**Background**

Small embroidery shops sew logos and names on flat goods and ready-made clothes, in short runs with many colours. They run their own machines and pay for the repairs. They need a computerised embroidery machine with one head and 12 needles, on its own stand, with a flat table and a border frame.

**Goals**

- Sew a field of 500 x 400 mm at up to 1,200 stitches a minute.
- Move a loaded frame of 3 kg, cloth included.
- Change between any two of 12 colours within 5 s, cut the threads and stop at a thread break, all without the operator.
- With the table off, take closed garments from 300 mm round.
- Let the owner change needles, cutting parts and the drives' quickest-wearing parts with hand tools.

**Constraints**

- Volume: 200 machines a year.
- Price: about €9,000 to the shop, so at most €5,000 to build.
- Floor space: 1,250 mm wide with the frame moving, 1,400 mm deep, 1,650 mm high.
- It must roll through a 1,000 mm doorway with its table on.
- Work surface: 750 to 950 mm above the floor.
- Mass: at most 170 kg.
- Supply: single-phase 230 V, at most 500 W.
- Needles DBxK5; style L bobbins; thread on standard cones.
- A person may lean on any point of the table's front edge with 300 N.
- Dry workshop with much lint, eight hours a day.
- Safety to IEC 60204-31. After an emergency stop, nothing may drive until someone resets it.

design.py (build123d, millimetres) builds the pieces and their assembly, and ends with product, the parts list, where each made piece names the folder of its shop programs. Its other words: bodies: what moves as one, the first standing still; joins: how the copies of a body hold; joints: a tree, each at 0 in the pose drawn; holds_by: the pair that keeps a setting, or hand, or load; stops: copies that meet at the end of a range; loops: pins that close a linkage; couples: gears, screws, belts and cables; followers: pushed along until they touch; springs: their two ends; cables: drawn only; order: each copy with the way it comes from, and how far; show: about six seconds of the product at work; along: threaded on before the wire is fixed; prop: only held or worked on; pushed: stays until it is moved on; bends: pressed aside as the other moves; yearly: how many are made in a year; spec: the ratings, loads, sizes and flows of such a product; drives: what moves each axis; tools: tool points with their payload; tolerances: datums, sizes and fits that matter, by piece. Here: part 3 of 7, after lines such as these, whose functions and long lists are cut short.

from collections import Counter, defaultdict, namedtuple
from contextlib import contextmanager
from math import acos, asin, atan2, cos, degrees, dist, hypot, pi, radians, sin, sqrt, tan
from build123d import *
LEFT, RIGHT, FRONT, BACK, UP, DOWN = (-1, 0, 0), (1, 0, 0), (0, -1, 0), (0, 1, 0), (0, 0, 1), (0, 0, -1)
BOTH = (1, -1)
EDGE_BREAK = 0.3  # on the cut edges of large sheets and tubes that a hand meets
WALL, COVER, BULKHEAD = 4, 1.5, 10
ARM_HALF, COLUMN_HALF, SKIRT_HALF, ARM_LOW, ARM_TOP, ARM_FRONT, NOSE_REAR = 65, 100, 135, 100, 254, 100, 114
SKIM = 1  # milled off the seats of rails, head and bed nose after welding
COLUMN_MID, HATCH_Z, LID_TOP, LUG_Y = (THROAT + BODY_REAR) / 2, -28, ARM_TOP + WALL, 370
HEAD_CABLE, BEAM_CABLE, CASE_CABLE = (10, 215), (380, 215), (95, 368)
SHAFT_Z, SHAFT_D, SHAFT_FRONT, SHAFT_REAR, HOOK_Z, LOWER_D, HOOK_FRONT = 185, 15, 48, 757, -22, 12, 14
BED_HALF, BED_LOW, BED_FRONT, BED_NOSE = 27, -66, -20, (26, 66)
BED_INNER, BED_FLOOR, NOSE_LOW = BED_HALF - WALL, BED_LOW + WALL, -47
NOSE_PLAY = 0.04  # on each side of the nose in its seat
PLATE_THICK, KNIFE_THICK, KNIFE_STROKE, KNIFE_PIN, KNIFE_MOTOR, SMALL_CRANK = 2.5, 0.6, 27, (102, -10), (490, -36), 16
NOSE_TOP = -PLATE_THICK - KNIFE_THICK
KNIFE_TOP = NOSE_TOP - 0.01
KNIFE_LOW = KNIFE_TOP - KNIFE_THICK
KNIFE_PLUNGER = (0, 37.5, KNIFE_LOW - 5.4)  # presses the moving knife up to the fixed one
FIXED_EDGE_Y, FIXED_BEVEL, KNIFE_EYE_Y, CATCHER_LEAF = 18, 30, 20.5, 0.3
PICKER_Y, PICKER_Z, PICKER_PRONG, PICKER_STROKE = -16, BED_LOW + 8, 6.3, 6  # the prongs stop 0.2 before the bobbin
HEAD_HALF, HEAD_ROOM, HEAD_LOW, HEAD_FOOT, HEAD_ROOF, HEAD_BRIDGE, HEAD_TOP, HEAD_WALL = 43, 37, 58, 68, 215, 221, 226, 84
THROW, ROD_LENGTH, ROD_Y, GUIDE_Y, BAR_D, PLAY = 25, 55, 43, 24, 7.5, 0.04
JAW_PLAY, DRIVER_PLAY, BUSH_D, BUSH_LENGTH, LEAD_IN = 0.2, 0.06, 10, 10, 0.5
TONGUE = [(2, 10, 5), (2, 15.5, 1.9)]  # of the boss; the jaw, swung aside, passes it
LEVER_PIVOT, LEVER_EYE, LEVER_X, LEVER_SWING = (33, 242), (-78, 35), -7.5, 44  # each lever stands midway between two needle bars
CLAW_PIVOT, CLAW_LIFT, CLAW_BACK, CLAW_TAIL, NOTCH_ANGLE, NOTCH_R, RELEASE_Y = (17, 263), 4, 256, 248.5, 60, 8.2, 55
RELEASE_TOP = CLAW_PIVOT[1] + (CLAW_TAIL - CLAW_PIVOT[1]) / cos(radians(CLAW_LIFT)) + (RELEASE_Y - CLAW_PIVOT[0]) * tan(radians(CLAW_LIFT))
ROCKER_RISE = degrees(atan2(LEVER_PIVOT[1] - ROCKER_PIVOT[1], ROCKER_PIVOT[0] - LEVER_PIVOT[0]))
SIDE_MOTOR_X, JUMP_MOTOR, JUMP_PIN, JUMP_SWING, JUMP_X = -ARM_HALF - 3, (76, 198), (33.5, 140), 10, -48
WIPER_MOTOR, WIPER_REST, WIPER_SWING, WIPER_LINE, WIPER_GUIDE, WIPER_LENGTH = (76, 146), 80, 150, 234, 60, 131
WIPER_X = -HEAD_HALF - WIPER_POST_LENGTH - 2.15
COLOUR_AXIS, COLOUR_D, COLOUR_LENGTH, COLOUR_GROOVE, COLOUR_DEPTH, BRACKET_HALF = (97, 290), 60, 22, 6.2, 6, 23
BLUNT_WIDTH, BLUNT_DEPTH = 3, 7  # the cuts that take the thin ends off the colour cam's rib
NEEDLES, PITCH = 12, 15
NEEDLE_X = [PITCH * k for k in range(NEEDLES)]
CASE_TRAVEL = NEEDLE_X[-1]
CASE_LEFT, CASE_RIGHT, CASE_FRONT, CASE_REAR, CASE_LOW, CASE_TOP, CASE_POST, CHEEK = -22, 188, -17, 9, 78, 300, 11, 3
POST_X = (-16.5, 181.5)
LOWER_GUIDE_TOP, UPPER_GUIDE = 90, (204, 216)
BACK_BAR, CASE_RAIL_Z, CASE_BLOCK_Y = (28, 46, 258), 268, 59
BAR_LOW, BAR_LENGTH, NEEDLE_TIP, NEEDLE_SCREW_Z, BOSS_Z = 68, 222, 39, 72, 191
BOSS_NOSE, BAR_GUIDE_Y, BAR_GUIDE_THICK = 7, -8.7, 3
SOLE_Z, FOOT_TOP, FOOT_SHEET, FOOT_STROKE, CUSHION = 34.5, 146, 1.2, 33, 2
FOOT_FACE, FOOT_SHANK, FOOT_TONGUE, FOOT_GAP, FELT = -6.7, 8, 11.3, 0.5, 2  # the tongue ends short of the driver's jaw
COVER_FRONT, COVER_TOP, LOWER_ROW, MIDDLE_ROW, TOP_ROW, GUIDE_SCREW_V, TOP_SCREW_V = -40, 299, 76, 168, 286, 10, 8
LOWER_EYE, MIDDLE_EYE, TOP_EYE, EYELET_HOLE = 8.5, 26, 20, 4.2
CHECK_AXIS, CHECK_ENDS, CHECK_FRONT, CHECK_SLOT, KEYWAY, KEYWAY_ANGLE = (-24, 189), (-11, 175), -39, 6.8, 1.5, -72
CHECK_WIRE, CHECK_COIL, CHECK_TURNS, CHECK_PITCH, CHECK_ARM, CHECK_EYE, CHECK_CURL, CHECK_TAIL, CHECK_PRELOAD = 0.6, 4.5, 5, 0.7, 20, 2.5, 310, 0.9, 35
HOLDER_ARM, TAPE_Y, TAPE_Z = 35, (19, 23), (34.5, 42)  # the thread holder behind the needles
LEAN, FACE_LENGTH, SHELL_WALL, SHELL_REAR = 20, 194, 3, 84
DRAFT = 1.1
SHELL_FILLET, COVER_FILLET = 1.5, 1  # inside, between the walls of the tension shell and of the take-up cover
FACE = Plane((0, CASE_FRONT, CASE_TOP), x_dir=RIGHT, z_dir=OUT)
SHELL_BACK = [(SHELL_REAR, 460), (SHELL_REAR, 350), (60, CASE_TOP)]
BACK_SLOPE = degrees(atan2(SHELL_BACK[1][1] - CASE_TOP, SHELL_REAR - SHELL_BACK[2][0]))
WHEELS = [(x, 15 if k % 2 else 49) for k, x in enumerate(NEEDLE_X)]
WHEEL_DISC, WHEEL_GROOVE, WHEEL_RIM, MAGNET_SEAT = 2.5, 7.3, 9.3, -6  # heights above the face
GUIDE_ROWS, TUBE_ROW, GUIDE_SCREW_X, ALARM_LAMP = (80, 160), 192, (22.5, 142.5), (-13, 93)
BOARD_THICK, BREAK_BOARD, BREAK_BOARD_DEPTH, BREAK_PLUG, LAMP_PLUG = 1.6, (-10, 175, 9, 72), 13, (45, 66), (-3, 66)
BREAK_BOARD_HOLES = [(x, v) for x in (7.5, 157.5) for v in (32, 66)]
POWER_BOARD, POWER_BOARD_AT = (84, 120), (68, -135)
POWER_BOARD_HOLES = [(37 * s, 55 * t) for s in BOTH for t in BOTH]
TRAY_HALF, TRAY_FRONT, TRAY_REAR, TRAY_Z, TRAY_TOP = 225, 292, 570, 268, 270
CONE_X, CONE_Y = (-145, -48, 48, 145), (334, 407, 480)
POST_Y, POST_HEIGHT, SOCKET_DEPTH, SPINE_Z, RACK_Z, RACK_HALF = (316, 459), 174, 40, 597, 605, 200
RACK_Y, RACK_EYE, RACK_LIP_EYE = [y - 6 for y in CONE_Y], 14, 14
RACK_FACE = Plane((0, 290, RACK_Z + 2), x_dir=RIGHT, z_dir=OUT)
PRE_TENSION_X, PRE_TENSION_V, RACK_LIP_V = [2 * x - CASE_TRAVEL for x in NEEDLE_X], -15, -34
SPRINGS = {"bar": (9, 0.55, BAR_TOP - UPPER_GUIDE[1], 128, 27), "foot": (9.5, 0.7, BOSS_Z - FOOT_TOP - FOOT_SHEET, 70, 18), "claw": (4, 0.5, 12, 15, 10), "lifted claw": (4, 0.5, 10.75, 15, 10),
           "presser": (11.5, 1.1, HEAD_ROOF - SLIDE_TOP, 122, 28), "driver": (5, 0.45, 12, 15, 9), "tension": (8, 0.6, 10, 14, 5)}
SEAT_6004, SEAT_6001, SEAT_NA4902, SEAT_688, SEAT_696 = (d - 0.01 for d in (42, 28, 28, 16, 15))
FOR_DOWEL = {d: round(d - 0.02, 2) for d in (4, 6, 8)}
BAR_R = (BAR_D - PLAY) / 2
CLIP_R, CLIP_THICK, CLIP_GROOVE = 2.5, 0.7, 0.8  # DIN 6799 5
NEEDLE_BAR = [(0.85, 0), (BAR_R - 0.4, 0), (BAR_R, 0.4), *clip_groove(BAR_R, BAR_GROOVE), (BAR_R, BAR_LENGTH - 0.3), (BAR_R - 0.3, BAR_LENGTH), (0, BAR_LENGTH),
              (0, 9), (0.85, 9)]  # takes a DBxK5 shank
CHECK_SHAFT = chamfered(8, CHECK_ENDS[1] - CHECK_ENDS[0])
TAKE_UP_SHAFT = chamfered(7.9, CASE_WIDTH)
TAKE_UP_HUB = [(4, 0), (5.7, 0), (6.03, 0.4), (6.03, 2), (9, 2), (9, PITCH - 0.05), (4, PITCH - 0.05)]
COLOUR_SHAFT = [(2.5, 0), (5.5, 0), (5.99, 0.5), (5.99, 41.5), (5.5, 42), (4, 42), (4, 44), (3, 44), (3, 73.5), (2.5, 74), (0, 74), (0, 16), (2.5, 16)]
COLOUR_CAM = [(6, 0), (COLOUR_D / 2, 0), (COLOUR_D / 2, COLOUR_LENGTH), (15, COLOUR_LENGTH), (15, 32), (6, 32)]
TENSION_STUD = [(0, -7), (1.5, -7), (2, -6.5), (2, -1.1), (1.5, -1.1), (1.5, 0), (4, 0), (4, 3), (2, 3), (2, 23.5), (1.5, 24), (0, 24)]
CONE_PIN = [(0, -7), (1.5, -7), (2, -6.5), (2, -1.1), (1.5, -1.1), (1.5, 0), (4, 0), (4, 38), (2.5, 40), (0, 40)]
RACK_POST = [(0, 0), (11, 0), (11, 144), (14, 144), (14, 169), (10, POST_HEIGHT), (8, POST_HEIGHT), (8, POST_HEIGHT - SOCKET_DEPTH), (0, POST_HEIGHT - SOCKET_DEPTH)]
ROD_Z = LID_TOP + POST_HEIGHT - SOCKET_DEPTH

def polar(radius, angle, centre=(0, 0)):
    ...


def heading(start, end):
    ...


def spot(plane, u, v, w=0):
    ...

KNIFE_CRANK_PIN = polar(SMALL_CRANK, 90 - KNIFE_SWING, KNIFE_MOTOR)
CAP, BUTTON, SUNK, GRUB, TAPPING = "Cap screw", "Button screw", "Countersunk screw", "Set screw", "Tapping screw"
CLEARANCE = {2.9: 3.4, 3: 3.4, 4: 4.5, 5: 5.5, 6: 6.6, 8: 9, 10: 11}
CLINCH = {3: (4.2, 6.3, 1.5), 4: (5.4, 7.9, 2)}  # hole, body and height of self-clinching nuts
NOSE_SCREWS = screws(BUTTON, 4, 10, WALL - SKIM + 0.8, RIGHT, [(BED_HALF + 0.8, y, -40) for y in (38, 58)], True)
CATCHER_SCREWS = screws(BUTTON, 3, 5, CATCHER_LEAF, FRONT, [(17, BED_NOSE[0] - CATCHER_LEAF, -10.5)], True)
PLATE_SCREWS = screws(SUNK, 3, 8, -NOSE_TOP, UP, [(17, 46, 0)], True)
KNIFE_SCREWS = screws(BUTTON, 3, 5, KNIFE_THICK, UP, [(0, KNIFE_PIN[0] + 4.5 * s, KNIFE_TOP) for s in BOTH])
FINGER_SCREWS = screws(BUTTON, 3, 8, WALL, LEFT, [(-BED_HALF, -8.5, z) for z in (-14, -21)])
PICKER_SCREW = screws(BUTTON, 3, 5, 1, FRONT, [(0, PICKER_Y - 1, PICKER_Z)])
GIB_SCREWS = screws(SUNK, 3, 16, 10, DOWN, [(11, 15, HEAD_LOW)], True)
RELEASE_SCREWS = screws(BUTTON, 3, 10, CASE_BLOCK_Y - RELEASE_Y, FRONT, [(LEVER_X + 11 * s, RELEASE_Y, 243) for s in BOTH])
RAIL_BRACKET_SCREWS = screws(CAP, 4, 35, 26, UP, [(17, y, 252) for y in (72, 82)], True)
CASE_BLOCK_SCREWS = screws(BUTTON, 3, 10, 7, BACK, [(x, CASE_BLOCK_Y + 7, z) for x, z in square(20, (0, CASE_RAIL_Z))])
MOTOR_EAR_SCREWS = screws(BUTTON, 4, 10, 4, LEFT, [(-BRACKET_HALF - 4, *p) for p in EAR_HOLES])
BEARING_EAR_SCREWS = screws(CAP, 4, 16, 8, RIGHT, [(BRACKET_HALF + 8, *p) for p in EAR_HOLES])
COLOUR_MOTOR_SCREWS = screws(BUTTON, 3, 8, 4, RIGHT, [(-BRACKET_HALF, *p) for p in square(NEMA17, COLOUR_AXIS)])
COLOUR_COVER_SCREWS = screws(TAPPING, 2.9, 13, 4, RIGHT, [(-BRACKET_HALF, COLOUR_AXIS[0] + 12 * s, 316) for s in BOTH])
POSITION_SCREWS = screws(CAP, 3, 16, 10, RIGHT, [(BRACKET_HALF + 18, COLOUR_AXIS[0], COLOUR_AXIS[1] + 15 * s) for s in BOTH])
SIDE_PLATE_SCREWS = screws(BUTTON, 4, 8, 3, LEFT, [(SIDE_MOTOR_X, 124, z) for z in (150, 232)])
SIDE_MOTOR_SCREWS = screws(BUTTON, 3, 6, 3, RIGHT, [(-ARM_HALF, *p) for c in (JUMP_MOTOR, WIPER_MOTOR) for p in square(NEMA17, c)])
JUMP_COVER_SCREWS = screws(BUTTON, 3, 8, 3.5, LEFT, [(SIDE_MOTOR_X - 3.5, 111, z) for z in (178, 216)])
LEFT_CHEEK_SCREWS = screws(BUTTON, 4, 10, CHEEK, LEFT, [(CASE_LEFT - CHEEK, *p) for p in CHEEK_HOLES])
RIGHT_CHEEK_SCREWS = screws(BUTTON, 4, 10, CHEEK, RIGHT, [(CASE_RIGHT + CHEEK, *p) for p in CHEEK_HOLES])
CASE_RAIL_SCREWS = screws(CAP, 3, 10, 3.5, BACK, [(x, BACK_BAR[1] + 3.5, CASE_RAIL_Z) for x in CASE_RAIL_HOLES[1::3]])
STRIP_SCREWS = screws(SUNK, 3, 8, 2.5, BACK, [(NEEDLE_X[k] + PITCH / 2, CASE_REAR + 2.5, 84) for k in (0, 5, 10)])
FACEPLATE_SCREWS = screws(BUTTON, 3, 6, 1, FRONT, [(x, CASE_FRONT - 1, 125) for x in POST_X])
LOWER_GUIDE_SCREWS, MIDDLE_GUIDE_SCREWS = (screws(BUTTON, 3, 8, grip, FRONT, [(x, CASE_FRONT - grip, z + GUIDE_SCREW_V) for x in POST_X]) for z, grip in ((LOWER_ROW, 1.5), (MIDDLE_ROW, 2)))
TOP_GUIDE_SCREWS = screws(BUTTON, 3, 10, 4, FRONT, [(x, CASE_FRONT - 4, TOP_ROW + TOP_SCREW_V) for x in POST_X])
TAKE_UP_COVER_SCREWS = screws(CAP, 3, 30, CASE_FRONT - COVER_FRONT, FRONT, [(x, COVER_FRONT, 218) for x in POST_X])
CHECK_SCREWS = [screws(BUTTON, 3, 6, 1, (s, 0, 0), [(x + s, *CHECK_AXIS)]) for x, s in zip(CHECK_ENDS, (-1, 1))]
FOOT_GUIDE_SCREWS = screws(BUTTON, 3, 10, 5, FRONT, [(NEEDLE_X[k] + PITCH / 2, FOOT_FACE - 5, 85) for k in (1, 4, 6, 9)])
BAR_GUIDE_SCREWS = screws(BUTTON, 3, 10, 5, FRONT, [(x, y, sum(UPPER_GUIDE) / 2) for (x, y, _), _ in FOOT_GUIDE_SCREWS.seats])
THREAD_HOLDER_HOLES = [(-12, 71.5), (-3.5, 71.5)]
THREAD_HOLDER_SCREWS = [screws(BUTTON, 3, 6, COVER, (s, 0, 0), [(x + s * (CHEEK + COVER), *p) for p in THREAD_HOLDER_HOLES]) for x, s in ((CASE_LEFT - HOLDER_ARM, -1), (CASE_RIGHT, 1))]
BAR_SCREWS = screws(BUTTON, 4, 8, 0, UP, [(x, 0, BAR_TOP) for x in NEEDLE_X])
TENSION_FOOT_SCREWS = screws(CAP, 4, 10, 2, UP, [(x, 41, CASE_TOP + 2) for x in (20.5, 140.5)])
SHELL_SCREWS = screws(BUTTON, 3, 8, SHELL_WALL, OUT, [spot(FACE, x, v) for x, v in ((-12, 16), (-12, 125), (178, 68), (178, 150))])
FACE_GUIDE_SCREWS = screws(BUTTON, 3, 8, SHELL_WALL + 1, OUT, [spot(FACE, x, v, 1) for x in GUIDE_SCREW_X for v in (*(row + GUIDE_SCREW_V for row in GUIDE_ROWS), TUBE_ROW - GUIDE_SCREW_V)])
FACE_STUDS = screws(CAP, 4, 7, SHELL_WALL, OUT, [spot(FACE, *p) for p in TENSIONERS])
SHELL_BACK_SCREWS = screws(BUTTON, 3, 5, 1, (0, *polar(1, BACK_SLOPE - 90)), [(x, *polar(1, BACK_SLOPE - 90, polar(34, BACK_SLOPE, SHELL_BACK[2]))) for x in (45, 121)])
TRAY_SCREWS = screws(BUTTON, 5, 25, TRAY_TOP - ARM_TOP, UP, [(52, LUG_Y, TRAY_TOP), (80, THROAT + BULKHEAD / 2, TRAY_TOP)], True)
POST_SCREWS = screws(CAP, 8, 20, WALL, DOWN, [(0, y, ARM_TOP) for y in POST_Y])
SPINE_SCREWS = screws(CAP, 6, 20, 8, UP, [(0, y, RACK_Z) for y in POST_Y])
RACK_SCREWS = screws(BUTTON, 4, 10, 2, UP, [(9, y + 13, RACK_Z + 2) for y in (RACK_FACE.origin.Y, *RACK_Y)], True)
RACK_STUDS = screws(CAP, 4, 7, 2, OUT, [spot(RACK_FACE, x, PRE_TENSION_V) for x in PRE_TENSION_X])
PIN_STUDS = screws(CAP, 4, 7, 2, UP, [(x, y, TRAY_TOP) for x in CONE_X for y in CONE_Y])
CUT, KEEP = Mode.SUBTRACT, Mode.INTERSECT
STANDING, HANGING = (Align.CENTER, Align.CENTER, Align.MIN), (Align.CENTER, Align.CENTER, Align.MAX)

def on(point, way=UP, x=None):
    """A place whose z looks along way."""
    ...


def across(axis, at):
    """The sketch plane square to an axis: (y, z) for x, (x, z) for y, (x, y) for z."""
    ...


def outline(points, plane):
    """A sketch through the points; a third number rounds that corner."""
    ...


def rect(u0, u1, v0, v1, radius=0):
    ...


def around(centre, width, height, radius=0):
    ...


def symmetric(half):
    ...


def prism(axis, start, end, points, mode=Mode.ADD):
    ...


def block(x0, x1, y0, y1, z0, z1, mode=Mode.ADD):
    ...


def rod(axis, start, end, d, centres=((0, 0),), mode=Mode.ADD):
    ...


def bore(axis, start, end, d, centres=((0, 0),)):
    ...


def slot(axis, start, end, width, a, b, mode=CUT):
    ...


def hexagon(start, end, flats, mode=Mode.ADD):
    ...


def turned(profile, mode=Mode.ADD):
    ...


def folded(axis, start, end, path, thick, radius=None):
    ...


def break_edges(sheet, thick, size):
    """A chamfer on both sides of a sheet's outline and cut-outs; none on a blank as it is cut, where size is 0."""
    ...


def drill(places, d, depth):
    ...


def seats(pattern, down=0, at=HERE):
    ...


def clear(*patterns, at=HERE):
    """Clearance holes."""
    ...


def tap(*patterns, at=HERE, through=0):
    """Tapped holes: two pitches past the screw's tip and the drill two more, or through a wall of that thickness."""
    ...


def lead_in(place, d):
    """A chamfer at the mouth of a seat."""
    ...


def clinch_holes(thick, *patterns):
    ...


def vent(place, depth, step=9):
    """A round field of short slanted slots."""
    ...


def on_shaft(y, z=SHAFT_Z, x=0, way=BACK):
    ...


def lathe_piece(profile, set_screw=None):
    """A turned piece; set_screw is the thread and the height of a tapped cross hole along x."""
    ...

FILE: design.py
def make_lower_gib():
    with BuildPart() as p:
        block(-22, 22, 6, 18, HEAD_FOOT, HEAD_FOOT + 8)
        block(-22, 22, CASE_REAR - PLAY, CASE_REAR + 2.5 + PLAY, HEAD_FOOT + 3, HEAD_FOOT + 8, CUT)
        tap(GIB_SCREWS, through=8)
    return p.part


def make_bed_nose():
    with BuildPart() as p:
        front, rear = BED_NOSE
        block(NOSE_PLAY - BED_INNER - SKIM, BED_INNER + SKIM - NOSE_PLAY, front, rear, NOSE_LOW, NOSE_TOP)
        block(-4.1, 4.1, front, rear, NOSE_TOP - KNIFE_THICK - PLAY, 0, CUT)
        bore("y", front, front + 8, SEAT_6001, [(0, HOOK_Z)])
        bore("y", front, rear, 22, [(0, HOOK_Z)])
        bore("z", KNIFE_PLUNGER[2], 0, 4.1, [KNIFE_PLUNGER[:2]])
        lead_in(on_shaft(front, HOOK_Z, way=FRONT), SEAT_6001)
        tap(NOSE_SCREWS, PLATE_SCREWS, CATCHER_SCREWS)
    return p.part


def make_needle_plate():
    with BuildPart() as p:
        prism("z", -PLATE_THICK, 0, rect(-28, 28, -32, 60, 5))
        bore("z", -PLATE_THICK, 0, 2)
        clear(PLATE_SCREWS)
    return p.part


def make_fixed_knife():
    with BuildPart() as p:
        prism("z", NOSE_TOP, -PLATE_THICK, symmetric([(6, FIXED_EDGE_Y), (6, FIXED_EDGE_Y + 4), (22, 32, 2), (22, 58, 2)]))
        prism("x", -7, 7, [(FIXED_EDGE_Y, NOSE_TOP), polar(3, FIXED_BEVEL, (FIXED_EDGE_Y, NOSE_TOP)), (FIXED_EDGE_Y, 0)], CUT)
        clear(PLATE_SCREWS)
    return p.part


def make_moving_knife():  # the barb leads the threads through a slit into the eye, whose bevelled rim shears them at the fixed edge
    with BuildPart() as p:
        prism("z", KNIFE_LOW, KNIFE_TOP, [(-1.5, 8, 0.5), (4, 16), (4, 24), (3.2, 24), (0.3, KNIFE_EYE_Y + 1.5), (0.3, KNIFE_EYE_Y), (-0.3, KNIFE_EYE_Y), (-0.3, 26), (4, 36),
                                          (4, KNIFE_PIN[0] + 8), (-4, KNIFE_PIN[0] + 8), (-4, 13)])
        bore("z", KNIFE_LOW, KNIFE_TOP, 2, [(0, KNIFE_EYE_Y)])
        with Locations((0, KNIFE_EYE_Y, KNIFE_LOW)):
            Cone(1.3, 1, 0.3, align=STANDING, mode=CUT)
        clear(KNIFE_SCREWS)
    return p.part


def make_thread_catcher():  # a leaf that presses the knives together at their edge, and holds the cut bobbin thread
    with BuildPart() as p:
        face = BED_NOSE[0]
        folded("x", -21, 21, [(face, -14), (face, KNIFE_LOW - 1), (FIXED_EDGE_Y - 1.2, KNIFE_LOW + 0.05), (HOOK_FRONT + 0.6, KNIFE_LOW - 1)], CATCHER_LEAF, 4 * CATCHER_LEAF)
        prism("y", HOOK_FRONT, face, symmetric([(6, -12.5), (12, -14), (21, -14, 1), (21, -7.2, 1), (4.5, -7.2), (3, -6.3), (3, 0)]), KEEP)
        clear(CATCHER_SCREWS)
    return p.part


def make_knife_carrier():
    with BuildPart() as p:
        block(-4, 10, KNIFE_PIN[0] - 8, KNIFE_PIN[0] + 8, -14.5, KNIFE_TOP - KNIFE_THICK)
        tap(KNIFE_SCREWS, through=12)
        bore("x", -4, 10, 3, [KNIFE_PIN])
    return p.part


def make_knife_rod():
    with BuildPart() as p:
        ends = [(0, 0), (dist(KNIFE_PIN, KNIFE_CRANK_PIN), 0)]
        slot("z", 0, 2, 10, *ends, Mode.ADD)
        bore("z", 0, 2, 4, ends)
    return p.part


def motor_lever(length, hole):
    """A lever for a NEMA 17 shaft, with its set screw at the side."""
    with BuildPart() as p:
        prism("z", 0, 8, [(-7, -7, 4), (5, -7), (length + 4.5, -4, 3), (length + 4.5, 4, 3), (5, 7), (-7, 7, 4)])
        bore("z", 0, 8, 5)
        bore("z", 0, 8, hole, [(length, 0)])
        bore("y", 0, 7, 3, [(0, 4)])
    return p.part


def make_small_crank():
    return motor_lever(SMALL_CRANK, 3)


def make_jump_lever():
    return motor_lever(dist(JUMP_MOTOR, JUMP_PIN), FOR_DOWEL[4])


def make_wiper_hook():  # its barb turns the thread aside on the way out, and draws it on the way back
    with BuildPart() as p:
        heel = (WIPER_LENGTH, -WIPER_X - 7)
        folded("y", -4.5, 4.5, [(-5, 0), (WIPER_LENGTH, 0), heel, polar(15, 120, heel)], 2)
        edge = [(-5, 4.5, 4), (3, 4.5), (8, 3), (28, 3), (36, 4.5), (90, 4.5), (105, 2), (140, 2)]
        prism("z", 0, 70, [*edge, *[(u, -v, *r) for u, v, *r in reversed(edge)]], KEEP)
        slot("z", 0, 2, 4.2, (WIPER_GUIDE - SMALL_CRANK - 1.5, 0), (WIPER_GUIDE + SMALL_CRANK, 0))
        bore("z", 0, 2, 4)
    return p.part


def make_hook_finger():  # lies in the notch at the top of the basket, with 0.5 all round for the thread
    with BuildPart() as p:
        low, high = HOOK_Z + 12, HOOK_Z + 15.5
        prism("y", -11.5, -5.5, [(-BED_INNER, -25), (-15, -25), (-15, low, 3.2), (1.3, low), (1.3, high), (-BED_INNER, high)])
        block(-1.3, 1.3, -5.5, -3, low, high)
        tap(FINGER_SCREWS)
    return p.part


def make_picker():
    with BuildPart() as p:
        folded("x", -5, 5, [(PICKER_Y + PICKER_PRONG, HOOK_Z + 6), (PICKER_Y - 1, HOOK_Z + 6), (PICKER_Y - 1, PICKER_Z - 5)], 1)
        block(-2.5, 2.5, PICKER_Y + 3, 0, HOOK_Z, 0, CUT)
        clear(PICKER_SCREW)
    return p.part


# ---------------------------------------------------------------- jump, wiper and colour change

def make_side_motor_plate():
    with BuildPart() as p:
        prism("x", SIDE_MOTOR_X, -ARM_HALF, [(53, 123, 3), (100, 123, 3), (132, 140, 3), (132, 240, 3), (108, 240, 3), (100, 222), (53, 222, 3)])
        bore("x", SIDE_MOTOR_X, -ARM_HALF, 22.5, [JUMP_MOTOR, WIPER_MOTOR])  # NEMA 17 faces
        clear(SIDE_PLATE_SCREWS, SIDE_MOTOR_SCREWS)
        tap(JUMP_COVER_SCREWS)
    return p.part


def make_jump_cover():
    with BuildPart() as p:
        outer = SIDE_MOTOR_X - 45
        prism("x", outer, SIDE_MOTOR_X, [(46, 169), (105, 169), (105, 226, 2), (59, 226, 2), (46, 213, 2)])
        prism("x", outer + 2, SIDE_MOTOR_X, [(48, 169), (103, 169), (103, 224), (60, 224), (48, 212)], CUT)
        block(SIDE_MOTOR_X - 3.5, SIDE_MOTOR_X, 104, 116, 171, 222)
        vent(on((outer, 77, 196), LEFT, FRONT), 2, 7)
        clear(JUMP_COVER_SCREWS)
    return p.part


def make_rail_bracket():
    with BuildPart() as p:
        prism("x", -BRACKET_HALF, BRACKET_HALF, [(CASE_BLOCK_Y, HEAD_TOP), (98, HEAD_TOP), (98, 252), (CASE_BLOCK_Y + 7, 252), (CASE_BLOCK_Y + 7, 282), (CASE_BLOCK_Y, 282)])
        block(LEVER_X - 5, LEVER_X + 5, CASE_BLOCK_Y, 98, HEAD_TOP, 245, CUT)
        clear(RAIL_BRACKET_SCREWS, CASE_BLOCK_SCREWS)
        tap(MOTOR_EAR_SCREWS, BEARING_EAR_SCREWS, RELEASE_SCREWS)
    return p.part


def make_release_cam():  # lifts the claw of the lever that stands at the rocker
    with BuildPart() as p:
        half = [(1, RELEASE_TOP), (7.5, CLAW_TAIL - 1), (16, CLAW_TAIL - 1, 1), (16, 239, 1), (6, 239), (6, 244, 2.7)]
        prism("y", RELEASE_Y, CASE_BLOCK_Y, [(LEVER_X + x, *more) for x, *more in symmetric(half)])
        clear(RELEASE_SCREWS)
    return p.part


EAR = [(CASE_BLOCK_Y, 229, 2), (94, 229, 2), (94, 262, 5), (120, 268, 4), (120, 321, 4), (74, 321, 4), (74, 256, 5), (CASE_BLOCK_Y, 246, 2)]


def make_motor_ear():
    with BuildPart() as p:
        prism("x", -BRACKET_HALF - 4, -BRACKET_HALF, EAR)
        bore("x", -BRACKET_HALF - 4, 0, 22.5, [COLOUR_AXIS])  # NEMA 17 face
        clear(MOTOR_EAR_SCREWS, COLOUR_MOTOR_SCREWS, COLOUR_COVER_SCREWS)
    return p.part


def make_bearing_ear():
    with BuildPart() as p:
        prism("x", BRACKET_HALF, BRACKET_HALF + 8, EAR)
        bore("x", BRACKET_HALF, BRACKET_HALF + 5, SEAT_696, [COLOUR_AXIS])
        bore("x", BRACKET_HALF, BRACKET_HALF + 8, 12.5, [COLOUR_AXIS])
        lead_in(on((BRACKET_HALF, *COLOUR_AXIS), LEFT), SEAT_696)
        clear(BEARING_EAR_SCREWS)
        tap(POSITION_SCREWS, through=8)
    return p.part


def make_colour_shaft():
    return lathe_piece(COLOUR_SHAFT, (3, 5))


def make_colour_cam():  # one turn a needle; an even, self-locking lead in place of a dwell
    rim, root, start = COLOUR_D / 2, COLOUR_D / 2 - COLOUR_DEPTH, COLOUR_LENGTH / 2
    section = outline(rect(root, rim + 1, -COLOUR_GROOVE / 2, COLOUR_GROOVE / 2), Plane.XZ)
    groove = sweep(section, Helix(PITCH, PITCH, root), is_frenet=True)
    with BuildPart() as p:
        turned(COLOUR_CAM)
        for k in (-1, 0):
            add(Pos(0, 0, start + k * PITCH) * groove, mode=CUT)
        for z in (0, COLOUR_LENGTH - BLUNT_WIDTH):
            block(-rim, BLUNT_DEPTH - rim, -rim, rim, z, z + BLUNT_WIDTH, CUT)
        bore("y", -15, 0, 5, [(0, 27)])
    return p.part


def make_colour_cover():
    with BuildPart() as p:
        face = -BRACKET_HALF - 4
        block(face - 46, face, 73.5, 124, 259, 322)
        fillet([e for e in p.edges() if e.center().X < face - 1], 6)
        prism("x", face - 43, face, rect(75.5, 122, 261, 312, 4), CUT)
        bore("y", 120, 124, 7, [(-40, 275)])
        tap(COLOUR_COVER_SCREWS)
    return p.part


# ---------------------------------------------------------------- needle case

def make_needle_case():
    with BuildPart() as p:
        left, right = CASE_LEFT + CASE_POST, CASE_RIGHT - CASE_POST
        block(CASE_LEFT, CASE_RIGHT, CASE_FRONT, CASE_REAR, CASE_LOW, CASE_TOP)
        prism("y", CASE_FRONT, CASE_REAR, rect(left, right, LOWER_GUIDE_TOP, UPPER_GUIDE[0], 6.2), CUT)
        prism("y", CASE_FRONT, CASE_REAR, rect(left, right, UPPER_GUIDE[1], CASE_TOP + 20, 6.2), CUT)
        block(left, right, CASE_FRONT, FOOT_FACE, CASE_LOW, CASE_TOP, CUT)  # the feet slide on this face
        bore("z", CASE_LOW, CASE_TOP, BUSH_D, [(x, 0) for x in NEEDLE_X])
        tap(LEFT_CHEEK_SCREWS, RIGHT_CHEEK_SCREWS, STRIP_SCREWS, FOOT_GUIDE_SCREWS, BAR_GUIDE_SCREWS)
        tap(FACEPLATE_SCREWS, LOWER_GUIDE_SCREWS, MIDDLE_GUIDE_SCREWS, TAKE_UP_COVER_SCREWS, TOP_GUIDE_SCREWS)
    return p.part


def make_foot_guide():  # a groove for the shank of each presser foot
    with BuildPart() as p:
        block(-9, CASE_TRAVEL + 9, FOOT_FACE - FOOT_GUIDE_SCREWS.grip, FOOT_FACE, 80, LOWER_GUIDE_TOP)
        for x in NEEDLE_X:
            prism("z", 80, LOWER_GUIDE_TOP, around((x, FOOT_FACE), FOOT_SHANK + 0.2, 3.2), CUT)
        clear(FOOT_GUIDE_SCREWS)
    return p.part


def make_bar_guide():  # its slots keep the needle bars from turning
    with BuildPart() as p:
        front, low = BAR_GUIDE_Y - BAR_GUIDE_THICK, BOSS_Z - 2 * THROW - 2
        prism("y", front, BAR_GUIDE_Y, rect(-10, CASE_TRAVEL + 10, low - 7, UPPER_GUIDE[1], 2))
        for x in NEEDLE_X:
            prism("y", front, BAR_GUIDE_Y, rect(x - BOSS_NOSE / 2 - 0.1, x + BOSS_NOSE / 2 + 0.1, low, UPPER_GUIDE[0] - 1, 1), CUT)
        clear(BAR_GUIDE_SCREWS)
    return p.part


def make_oil_felt():  # wipes oil onto the needle bars
    with BuildPart() as p:
        prism("z", 0, FELT, rect(-6, CASE_TRAVEL + 6, -6.4, 8.5))
        bore("z", 0, FELT, 2 * BAR_R - 0.2, [(x, 0) for x in NEEDLE_X])
    return p.part


def make_thread_holder(edge=EDGE_BREAK):  # carries the hook tape that the wiper lays each cut tail into
    with BuildPart() as p:
        left, right, rear = CASE_LEFT - CHEEK - HOLDER_ARM, CASE_RIGHT + CHEEK, TAPE_Y[1]
        low, high = TAPE_Z[0] - 0.5, TAPE_Z[1] + 0.5
        folded("z", low, 76, [(left, CASE_FRONT), (left, rear), (right, rear), (right, CASE_FRONT)], COVER)
        prism("x", left - 5, right + 5, [(30, low), (30, high), (12, high, 3), (1.5, 54, 3), (1.5, 76, 3), (CASE_FRONT, 76, 3), (CASE_FRONT, 67, 3), (-8, 58, 3), (-8, 51, 3), (8, low, 3)], KEEP)
        clear(*THREAD_HOLDER_SCREWS)
        break_edges(p, COVER, edge)
    return p.part


def make_case_cheek():
    with BuildPart() as p:
        prism("x", CASE_LEFT - CHEEK, CASE_LEFT, [(CASE_FRONT, 66, 3), (2, 66, 3), (2, 232, 3), (BACK_BAR[1], 232, 3), (BACK_BAR[1], CASE_TOP), (CASE_FRONT, CASE_TOP)])
        bore("x", CASE_LEFT - CHEEK, CASE_LEFT, 3, THREAD_HOLDER_HOLES)
        clear(LEFT_CHEEK_SCREWS)
    return p.part


def make_back_bar():
    with BuildPart() as p:
        front, rear, low = BACK_BAR
        prism("x", CASE_LEFT, CASE_RIGHT, [(front, low), (rear, low), (rear, 284), (62, 284), (62, CASE_TOP), (front, CASE_TOP)])
        bore("z", low, CLAW_BACK + SPRINGS["claw"][2], 4.5, [(x + LEVER_X, LEVER_PIVOT[0]) for x in NEEDLE_X])
        bore("y", 52, 62, FOR_DOWEL[6], [(x, COLOUR_AXIS[1]) for x in NEEDLE_X])
        tap(CASE_RAIL_SCREWS, LEFT_CHEEK_SCREWS, RIGHT_CHEEK_SCREWS, TENSION_FOOT_SCREWS)
    return p.part


def make_guide_strip():
    with BuildPart() as p:
        prism("y", CASE_REAR, CASE_REAR + 2.5, rect(CASE_LEFT, CASE_RIGHT, 72, 90, 2))
        clear(STRIP_SCREWS)
    return p.part


def make_needle_bar():
    with BuildPart() as p:
        turned(NEEDLE_BAR)
        tap(BAR_SCREWS, at=Pos(0, 0, BAR_LOW))
        bore("y", -4, 4, 3, [(0, NEEDLE_SCREW_Z - BAR_LOW)])
    return p.part


def make_needle_clamp():  # the eye in its lug leads the thread down the front of the needle
    with BuildPart() as p:
        rod("z", 0, 8, 10.5)
        slot("z", 0, 1.5, 4, (0, 0), (0, -6.2), Mode.ADD)
        bore("z", 0, 8, BAR_D)
        bore("z", 0, 1.5, 1.6, [(0, -6.2)])
        bore("y", -6, 0, 3.1, [(0, NEEDLE_SCREW_Z - BAR_LOW)])
    return p.part


def make_bar_boss():  # its tongue lies in the driver's jaw, and its nose in the bar guide
    with BuildPart() as p:
        prism("z", 0, 9, symmetric([(BOSS_NOSE / 2, BAR_GUIDE_Y - BAR_GUIDE_THICK, 1), (BOSS_NOSE / 2, -7, 4.2), (5.5, -3.5), (5.5, 4), *TONGUE]))
        block(-6, 6, 6, 16, 4, 9, CUT)
        bore("z", 0, 9, BAR_D)
        bore("y", -12, 0, 4, [(0, 4.5)])
    return p.part


def make_presser_foot():
    with BuildPart() as p:
        front = -7 - FOOT_SHEET
        folded("x", -7, 7, [(16, FOOT_TOP + FOOT_SHEET), (front, FOOT_TOP + FOOT_SHEET), (front, SOLE_Z), (4, SOLE_Z)], FOOT_SHEET, 1.5 * FOOT_SHEET)
        prism("z", 30, 150, symmetric([(7, -10), (7, 4), (4.5, FOOT_TONGUE, 1.5)]), KEEP)
        prism("y", -10, 20, symmetric([(3.5, 30), (3.5, 38), (6.5, 48), (6.5, 74), (FOOT_SHANK / 2, 79), (FOOT_SHANK / 2, 128), (7, 134), (7, 150)]), KEEP)
        prism("y", -10, -6, symmetric([(2, 41, 1.5), (4, 50), (4, 74.5, 3)]), CUT)  # the window for thread, needle eye and needle screw
        bore("z", FOOT_TOP, 150, BAR_D + 0.2)
        bore("z", SOLE_Z, 40, 3.4)
    return p.part


def make_take_up_shaft():
    with BuildPart() as p:
        turned(TAKE_UP_SHAFT)
        tap(LEFT_CHEEK_SCREWS, RIGHT_CHEEK_SCREWS, at=on((CASE_LEFT, *LEVER_PIVOT), RIGHT))
    return p.part


def claw_tooth(half, centre=(0, 0)):
    """The corners of a tooth that stands in the rim of a take-up lever."""
    return [polar(aside, NOTCH_ANGLE + 90, polar(r, NOTCH_ANGLE, centre)) for r, aside in ((10.4, half + 0.3), (NOTCH_R, half), (NOTCH_R, -half), (10.4, -half - 0.3))]


def make_take_up_lever():
    with BuildPart() as p:
        def arm(along, aside, angle=heading((0, 0), LEVER_EYE)):
            return polar(aside, angle + 90, polar(along, angle))
        fork, length = -ROCKER_RISE - LEVER_SWING / 2, hypot(*LEVER_EYE)
        rod("z", 0, 2, 19)
        prism("z", 0, 2, [arm(0, -5), arm(length, -2), arm(length, 2), arm(0, 5)])
        rod("z", 0, 2, 8, [LEVER_EYE])
        prism("z", 0, 2, [arm(0, -7.5, fork), (*arm(19, -7.5, fork), 2), (*arm(19, 7.5, fork), 2), arm(0, 7.5, fork)])
        slot("z", 0, 2, 8.2, polar(14.5, fork), polar(30, fork))
        bore("z", 0, 2, 12)
        bore("z", 0, 2, EYELET_HOLE, [LEVER_EYE])
        prism("z", 0, 2, claw_tooth(1), CUT)
    return p.part


def make_lever_claw():  # locks an idle take-up lever at the top of its stroke
    with BuildPart() as p:
        corners = [(15, 258), (27, 252.3), (35, 252.3), *claw_tooth(0.9, LEVER_PIVOT), (50, CLAW_TAIL), (57.3, CLAW_TAIL), (57.3, 251, 1), (47, 251.6), (38, CLAW_BACK), (26, CLAW_BACK), (22, 264)]
        rod("z", 0, 2, 13)
        prism("z", 0, 2, [(y - CLAW_PIVOT[0], z - CLAW_PIVOT[1], *r) for y, z, *r in corners])
        bore("z", 0, 2, 8)
    return p.part


def make_take_up_hub():
    return lathe_piece(TAKE_UP_HUB)


def make_faceplate(edge=EDGE_BREAK):
    with BuildPart() as p:
        prism("y", CASE_FRONT - 1, CASE_FRONT, rect(CASE_LEFT, CASE_RIGHT, LOWER_ROW + 15, MIDDLE_ROW - 1, 2))
        for x in NEEDLE_X:  # oil holes over the lower felt
            slot("y", CASE_FRONT - 1, CASE_FRONT, 3, (x, 99), (x, 104))
        clear(FACEPLATE_SCREWS)
        break_edges(p, 1, edge)
    return p.part


def drafted(low, high, face, back, radius=0):
    """A section that widens from its face to its back by the mould's draft."""
    more = abs(back - face) * sin(radians(DRAFT))
    return [(low, face, radius), (high, face, radius), (high + more, back), (low - more, back)]


def take_up_hollow():
    with BuildPart() as p:
        prism("x", -50, 220, [(CASE_FRONT, 203), (COVER_FRONT + 3, 205.7, 7), (COVER_FRONT + 3, 259.3, 5), (CASE_FRONT, 262.3)])
        prism("z", 190, 270, drafted(CASE_LEFT, CASE_RIGHT, COVER_FRONT + 3, CASE_FRONT), KEEP)
        left, *_, right = p.faces().sort_by(Axis.X)
        fillet([e for e in left.edges() + right.edges() if e.center().Y < CASE_FRONT - 1], COVER_FILLET)
        with Locations(*seats(TAKE_UP_COVER_SCREWS)):
            Cone(3.2, 3.7, TAKE_UP_COVER_SCREWS.grip, align=HANGING, mode=CUT)
    return p.part


def make_take_up_cover():
    with BuildPart() as p:
        prism("x", -50, 220, [(CASE_FRONT, 200), (COVER_FRONT, 203, 10), (COVER_FRONT, 262, 8), (CASE_FRONT - 3, 265, 2), (CASE_FRONT - 3, COVER_TOP - 0.1), (CASE_FRONT, COVER_TOP)])
        prism("z", 190, CASE_TOP, drafted(CASE_LEFT - CHEEK, CASE_RIGHT + CHEEK, COVER_FRONT, CASE_FRONT, 3), KEEP)
        add(take_up_hollow(), mode=CUT)
        for x in NEEDLE_X:
            extrude(outline(rect(x + LEVER_X - 2, x + LEVER_X + 2, 208, 284), across("y", COVER_FRONT - 1)), -26, taper=DRAFT, mode=CUT)
        with Locations(*seats(TAKE_UP_COVER_SCREWS)):
            Cone(2, CLEARANCE[3] / 2, TAKE_UP_COVER_SCREWS.grip, align=HANGING, mode=CUT)
        clear(TOP_GUIDE_SCREWS)
    return p.part


def eye_strip(ends, height, reach, eye, screw_x, thick=1, screw_v=GUIDE_SCREW_V, shift=0):
    """An angle with an eye for each thread in its lip, reach out from its back."""
    folded("x", *ends, [(0, reach + eye / 2 + 2), (0, 0), (height, 0)], thick)
    bore("y", 0, thick, eye, [(x + shift, reach) for x in NEEDLE_X])
    bore("z", 0, thick, CLEARANCE[3], [(x, screw_v) for x in screw_x])


def make_lower_thread_guide(edge=EDGE_BREAK):
    with BuildPart() as p:
        eye_strip((CASE_LEFT, CASE_RIGHT), 14, LOWER_EYE, EYELET_HOLE, POST_X)
        break_edges(p, 1, edge)
    return p.part


def make_middle_thread_guide(edge=EDGE_BREAK):
    with BuildPart() as p:
        eye_strip((CASE_LEFT, CASE_RIGHT), 30, MIDDLE_EYE, EYELET_HOLE, POST_X, shift=LEVER_X)
        prism("y", 0, 30, [(CASE_LEFT, 0), (CASE_RIGHT, 0), (CASE_RIGHT, 8), (CASE_TRAVEL + 5, 31), (LEVER_X - 7, 31), (CASE_LEFT, 8)], KEEP)
        break_edges(p, 1, edge)
    return p.part


def make_top_thread_guide(edge=EDGE_BREAK):
    with BuildPart() as p:
        eye_strip((CASE_LEFT, CASE_RIGHT), COVER_TOP - TOP_ROW, TOP_EYE, EYELET_HOLE, POST_X, screw_v=TOP_SCREW_V)
        prism("y", 0, 30, [(CASE_LEFT, 0), (CASE_RIGHT, 0), (CASE_RIGHT, 6), (CASE_TRAVEL + 5, 25), (-5, 25), (CASE_LEFT, 6)], KEEP)
        break_edges(p, 1, edge)
    return p.part


def make_upper_thread_guide(edge=EDGE_BREAK):
    with BuildPart() as p:
        eye_strip((-5, CASE_TRAVEL + 5), 14, WHEEL_GROOVE, EYELET_HOLE, GUIDE_SCREW_X)
        break_edges(p, 1, edge)
    return p.part


def make_tube_bar(edge=EDGE_BREAK):
    with BuildPart() as p:
        eye_strip((-12, CASE_TRAVEL + 12), 15, 9, 6, GUIDE_SCREW_X)
        break_edges(p, 1, edge)
    return p.part


def make_check_spring():  # the thread's return guide: 0.3 N at rest, 0.5 N after its stroke of 8; the coils are drawn as a sleeve
    with BuildPart() as p:
        width, wire, low = CHECK_TURNS * CHECK_PITCH, CHECK_WIRE / 2, -CHECK_COIL
        turned(rect(CHECK_COIL - wire - 0.02, CHECK_COIL + wire + 0.02, -wire - 0.02, width + wire + 0.02))
        with BuildLine() as arm:
            Line((0, low), (-CHECK_ARM, low))
            JernArc((-CHECK_ARM, low), (-1, 0), CHECK_EYE, -CHECK_CURL)
        with BuildLine(Plane.XY.offset(width)) as tail:
            RadiusArc((0, low), (CHECK_TAIL, low + CHECK_TAIL), -CHECK_TAIL)
            Line((CHECK_TAIL, low + CHECK_TAIL), (CHECK_TAIL, low + 2 * CHECK_TAIL))
        for leg, z in ((arm, 0), (tail, width)):
            with BuildSketch(Plane((0, low, z), z_dir=RIGHT)) as section:
                Circle(wire)
            sweep(section.sketch, leg.wire())
    return p.part


def make_check_shaft():  # the springs' tails lie in its keyway; turned before its screws are tightened, it sets their force
    with BuildPart() as p:
        turned(CHECK_SHAFT)
        block(CHECK_SHAFT[2][0] - KEYWAY, 5, -KEYWAY / 2, KEYWAY / 2, 0, CHECK_SHAFT[-1][1], CUT)
        tap(*CHECK_SCREWS, at=on((CHECK_ENDS[0], *CHECK_AXIS), RIGHT))
    return p.part


def make_check_guide(edge=EDGE_BREAK):  # carries the check springs' shaft; the ends of its slots stop their arms
    with BuildPart() as p:
        (left, right), back, rest = CHECK_ENDS, CASE_FRONT - 1, CHECK_AXIS[1] - CHECK_COIL - CHECK_WIRE / 2
        folded("z", MIDDLE_ROW + 5, MIDDLE_ROW + 28, [(CASE_RIGHT, back), (right, back), (right, CHECK_FRONT + 1), (left, CHECK_FRONT + 1), (left, back), (CASE_LEFT, back)], 1)
        for x in NEEDLE_X:
            block(x - CHECK_WIRE, x + CHECK_WIRE, CHECK_FRONT, CHECK_FRONT + 1, rest, rest + CHECK_SLOT, CUT)
        clear(MIDDLE_GUIDE_SCREWS, *CHECK_SCREWS)
        break_edges(p, 1, edge)
    return p.part


def coil(name):  # drawn as the sleeve that the coils fill
    outer, wire, length = SPRINGS[name][:3]
    return ring(outer - 2 * wire, outer, length)


def make_bar_spring():
    return coil("bar")


def make_foot_spring():
    return coil("foot")


def make_presser_spring():
    return coil("presser")


def make_driver_spring():
    return coil("driver")


def make_claw_spring():
    return coil("claw")


def make_lifted_claw_spring():  # the same spring, as the selected needle's claw holds it
    return coil("lifted claw")


def make_tension_spring():
    return coil("tension")


# ---------------------------------------------------------------- tension base, tray and rack

def on_face(points, w=0, plane=FACE):
    return [plane.location * Pos(u, v, w) for u, v in points]


def in_face(y, z):
    return tuple(FACE.to_local_coords(Vector(0, y, z)))[1:]


SHELL_RIM = [(FACE_LENGTH + 0.5, -30), *[in_face(*q) for q in SHELL_BACK], (0, 0)]


def shell_hollow():
    with BuildPart() as p:
        top = FACE_LENGTH - SHELL_WALL
        prism("y", -9, FACE_LENGTH, drafted(CASE_LEFT, CASE_RIGHT, -SHELL_WALL, -90))
        prism("x", -50, 220, [(-9, 0), (top, 0), (top + 1.5, -90), (-9, -90)], KEEP)
        fillet(p.edges() - p.faces().sort_by(Axis.Y)[0].edges() - p.faces().sort_by(Axis.Z)[0].edges(), SHELL_FILLET)
    return p.part


def make_tension_shell():
    with BuildPart() as p:
        prism("x", -50, 220, [(FACE_LENGTH, 0, 3), *SHELL_RIM])
        prism("y", -9, 220, drafted(CASE_LEFT - CHEEK, CASE_RIGHT + CHEEK, 0, -90, 3), KEEP)
        add(shell_hollow(), mode=CUT)
        bore("z", -SHELL_WALL, 0, 5.6, [*WHEELS, ALARM_LAMP])
        clear(SHELL_SCREWS, FACE_GUIDE_SCREWS, FACE_STUDS, at=FACE.location)
    return p.part

def make_tension_plate():  # of aluminium, which the wheels' magnets don't cling to
    with BuildPart() as p:
        heel = (CASE_FRONT + SHELL_WALL / cos(radians(LEAN)), CASE_TOP)
        folded("x", CASE_LEFT + 4.5, CASE_RIGHT - 4.5, [spot(FACE, 0, FACE_LENGTH - 6, -SHELL_WALL)[1:], heel, SHELL_BACK[2], polar(42, BACK_SLOPE, SHELL_BACK[2])], 2)
        drill(on_face([*WHEELS, ALARM_LAMP]), 5.4, 6)
        drill(on_face(BREAK_BOARD_HOLES), 4.2, 6)
        clear(TENSION_FOOT_SCREWS)
        clinch_holes(2, SHELL_SCREWS, FACE_GUIDE_SCREWS, FACE_STUDS, SHELL_BACK_SCREWS)
    return p.part


def make_tension_back(edge=EDGE_BREAK):
    with BuildPart() as p:
        folded("x", CASE_LEFT - CHEEK, CASE_RIGHT + CHEEK, [*SHELL_BACK[:2], polar(52, heading(*SHELL_BACK[1:]), SHELL_BACK[1])], 1, 1)
        bore("y", SHELL_REAR, SHELL_REAR + 1, 16, [CASE_CABLE])
        clear(SHELL_BACK_SCREWS)
        break_edges(p, 1, edge)
    return p.part


def make_tension_stud():
    return lathe_piece(TENSION_STUD)


def make_tension_knob():
    with BuildPart() as p:
        turned([(7, 0), (9, 0), (7.6, 17, 1.5), (0, 17), (0, 14.5), (1.65, 14.5), (1.65, 12), (2, 12), (2, 3), (4, 3), (4.2, 15), (5.8, 15)])
        with PolarLocations(8.3, 10):  # grip ribs
            Cone(1.3, 0.7, 14, align=STANDING)
    return p.part


def make_sensing_wheel():  # the thread lies in its groove; the magnet is pressed on up to the stem's shoulder
    with BuildPart() as p:
        turned([(0, -11), (1.7, -11), (2.03, -10), (2.03, MAGNET_SEAT), (2.5, MAGNET_SEAT), (2.6, 0), (11, 0), (10.8, WHEEL_DISC), (6.3, 3), (4.3, WHEEL_GROOVE), (7.3, WHEEL_RIM),
                (7.2, WHEEL_RIM + 1), (2.8, WHEEL_RIM + 1), (2.6, WHEEL_DISC), (0, WHEEL_DISC)])
    return p.part


def make_thread_break_board():
    with BuildPart() as p:
        block(*BREAK_BOARD, 0, BOARD_THICK)
        bore("z", 0, BOARD_THICK, 3.2, BREAK_BOARD_HOLES)
    return p.part


def make_power_board():
    with BuildPart() as p:
        prism("z", 0, BOARD_THICK, around((0, 0), *POWER_BOARD))
        bore("z", 0, BOARD_THICK, 3.2, POWER_BOARD_HOLES)
    return p.part


def make_cone_tray(edge=EDGE_BREAK):
    with BuildPart() as p:
        folded("x", -TRAY_HALF, TRAY_HALF, [(TRAY_FRONT - 4, TRAY_Z + 16), (TRAY_FRONT, TRAY_Z), (TRAY_REAR, TRAY_Z)], 2)
        folded("x", -162, -85, [(TRAY_REAR - 10, TRAY_Z), (TRAY_REAR + 7, TRAY_Z), (TRAY_REAR + 7, TRAY_Z + 26)], 2)
        prism("y", TRAY_REAR, TRAY_REAR + 8, [(-162, TRAY_Z + 12), (-154, TRAY_Z + 26), (-85, TRAY_Z + 12), (-85, TRAY_Z + 30), (-162, TRAY_Z + 30)], CUT)
        bore("z", TRAY_Z, TRAY_TOP, 29, [(0, y) for y in POST_Y])
        clear(TRAY_SCREWS, PIN_STUDS)
        break_edges(p, 2, edge)
    return p.part


def make_cone_pin():
    return lathe_piece(CONE_PIN)


def make_rack_post():
    with BuildPart() as p:
        add(lathe_piece(RACK_POST, (5, POST_HEIGHT - 17)))
        tap(POST_SCREWS, at=Pos(0, POST_Y[0], LID_TOP))
    return p.part


def make_rack_rod():
    with BuildPart() as p:
        rod("z", 0, SPINE_Z - ROD_Z, 16)
        tap(SPINE_SCREWS, at=Pos(0, POST_Y[0], ROD_Z))
    return p.part


def make_rack_spine():
    with BuildPart() as p:
        block(-15, 15, 296, RACK_Y[-1] + 22, SPINE_Z, RACK_Z)
        clear(SPINE_SCREWS)
        tap(RACK_SCREWS)
    return p.part


def make_rack_bar(edge=EDGE_BREAK):
    with BuildPart() as p:
        folded("x", -RACK_HALF, RACK_HALF, [(0, 20), (0, 0), (22, 0)], 2)
        bore("z", 0, 2, EYELET_HOLE, [(x, RACK_EYE) for x in CONE_X])
        bore("y", 0, 2, EYELET_HOLE, [(x, RACK_LIP_EYE) for x in PRE_TENSION_X])
        clear(RACK_SCREWS, at=Pos(0, RACK_Y[0], RACK_Z))
        break_edges(p, 2, edge)
    return p.part


def make_pre_tension_bar(edge=EDGE_BREAK):
    with BuildPart() as p:
        path = [spot(RACK_FACE, 0, v, w)[1:] for v, w in ((0, 0), (RACK_LIP_V, 0), (RACK_LIP_V, 16))]
        folded("x", -RACK_HALF, RACK_HALF, [(path[0][0] + 19, path[0][1]), *path], 2)
        drill([place * Rot(-90, 0, 0) for place in on_face([(x, RACK_LIP_V) for x in PRE_TENSION_X], 10, RACK_FACE)], 6, 2)
        drill(on_face([((RACK_HALF - 11) * s, PRE_TENSION_V) for s in BOTH], 0, RACK_FACE), 6.6, 2)
        clear(RACK_SCREWS, RACK_STUDS)
        break_edges(p, 2, edge)
    return p.part


# ---------------------------------------------------------------- bought parts

BEARINGS = {"6004": (20, 27, 42, 12), "6001": (12, 17.1, 28, 8), "696": (6, 8.9, 15, 5), "688": (8, 10.6, 16, 5), "NA4902": (14.985, 20, 28, 13)}
NUTS = {4: (7, 3.2), 5: (8, 4.7), 8: (13, 6.8), 10: (16, 8.4), 12: (18, 10.8)}
KEYS = {3: 2.5, 4: 3, 5: 4, 6: 5, 8: 6, 10: 8}
SHAFT_COLLAR = [(6, 0), (11, 0), (11, 12), (6, 12)]
TENSION_DISCS = [(2.15, 0), (6, 0), (10, -1), (10, -0.4), (6.5, 1.5), (10, 3.4), (10, 4), (6, 3), (2.15, 3)]
BLANKING_PLUG = [(0, 0), (9, 0), (9, -6), (9.7, -6), (10.4, -COVER), (10, -COVER), (10, 0), (13, 0), (12, 1.5), (0, 1.5)]
HATCH_KNOB = [(0, -5), (1.5, -5), (1.5, 0), (4, 0), (4, 4), (7, 6), (7, 12, 3), (0, 12)]
STOP_BUTTON = [(0, -25), (8, -25), (8, 0), (14, 0), (14, 10), (10, 10), (10, 16), (17, 18), (17, 28, 5), (0, 28)]
COLOUR_KNOB = [(3, 0), (14, 0), (13, 14, 2), (0, 14), (0, 8), (3, 8)]
TABLE_INSERT = [(2.5, -10), (4.5, -10), (4.5, 0), (2.5, 0)]
THUMB_SCREW = [(0, -12), (2.5, -12), (2.5, 0), (5, 0), (5, 7.5), (10, 7.5), (10, 11.5), (0, 11.5)]
EYELET = [(1.7, -2), (2, -2), (2, 0), (3, 0), (2.8, 1), (1.8, 1), (1, 0), (1, -1)]  # its rounded bore is drawn with facets
LEVER_EYELET = [(1.7, -0.2), (2, -0.2), (2, 2.2), (1.7, 2.2), (1, 1.4), (1, 0.6)]  # likewise
GREASE_PLUG = [(0, -WALL - 1.5), (8, -WALL - 1.5), (8.9, -WALL), (8, -WALL), (8, 0), (10, 0), (9, 2), (0, 2)]


def ring(inner, outer, length):
    with BuildPart() as p:
        rod("z", 0, length, outer)
        bore("z", 0, length, inner)
    return p.part


def inner_ring(size):
    d, shoulder, _, width = BEARINGS[size]
    return ring(d, shoulder, width)


def outer_ring(size):
    _, shoulder, d, width = BEARINGS[size]
    return ring(shoulder + 0.2, d, width)


def screw(kind, d, length):
    with BuildPart() as p:
        head = {CAP: [(0.75 * d + 0.5, 0), (0.75 * d + 0.5, d)], BUTTON: [(0.95 * d, 0), (0.95 * d, 0.1 * d), (0.75 * d, 0.38 * d), (0.42 * d, 0.55 * d)],
                SUNK: [(1.12 * d, 0)], GRUB: [], TAPPING: [(0.95 * d, 0), (0.95 * d, 0.45 * d), (0.6 * d, 0.8 * d)]}[kind]
        top = head[-1][1] if head else 0
        turned([(0, -length), (0.38 * d, -length), (d / 2, 0.12 * d - length), (d / 2, -0.62 * d if kind == SUNK else 0), *head, (0, top)])
        hexagon(top - 0.45 * d, top, KEYS[d] if kind == CAP else d / 2 if kind == GRUB else 0.62 * d, CUT)
    return p.part


def make_bar_screw():  # ISO 7380-2: its flange is the seat of the bar spring
    with BuildPart() as p:
        turned([(0, -8), (1.5, -8), (2, -7.5), (2, 0), (4.7, 0), (4.7, 0.8), (3.4, 0.8), (1.8, 2.2), (0, 2.2)])
        hexagon(0.6, 2.2, 2.5, CUT)
    return p.part


def nut(d):
    with BuildPart() as p:
        hexagon(0, NUTS[d][1], NUTS[d][0])
        bore("z", 0, NUTS[d][1], d)
    return p.part


def make_square_nut():
    with BuildPart() as p:
        block(-4, 4, -4, 4, 0, 4)
        bore("z", 0, 4, 5)
    return p.part


def clinch_nut(d):
    shank, body, height = CLINCH[d]
    return lathe_piece([(d / 2, -0.9), (shank / 2, -0.9), (shank / 2, 0), (body / 2, 0), (body / 2, height), (d / 2, height)])


def make_e_clip():
    with BuildPart() as p:
        add(ring(2 * CLIP_R, 11, CLIP_THICK))
        prism("z", 0, CLIP_THICK, [(0, -2.1), (2, -2.1), (6, -3), (6, 3), (2, 2.1), (0, 2.1)], CUT)
    return p.part


def dowel(d, length):
    return lathe_piece([(0, 0), (0.4 * d, 0), (d / 2, d / 10), (d / 2, length - d / 10), (0.4 * d, length), (0, length)])


def shoulder_screw(d, length, thread, stud, head, high):
    with BuildPart() as p:
        turned([(0, -stud), (thread / 2, -stud), (thread / 2, 0), ((d - PLAY) / 2, 0), ((d - PLAY) / 2, length), (head / 2, length), (head / 2, length + high), (0, length + high)])
        hexagon(length + 0.4 * high, length + high, d / 2, CUT)
    return p.part


def hex_spacer(d, length, flats):
    with BuildPart() as p:
        hexagon(0, length, flats)
        rod("z", -2 * d, 0, d)
        bore("z", length - min(length - 2, 10), length, d)
    return p.part
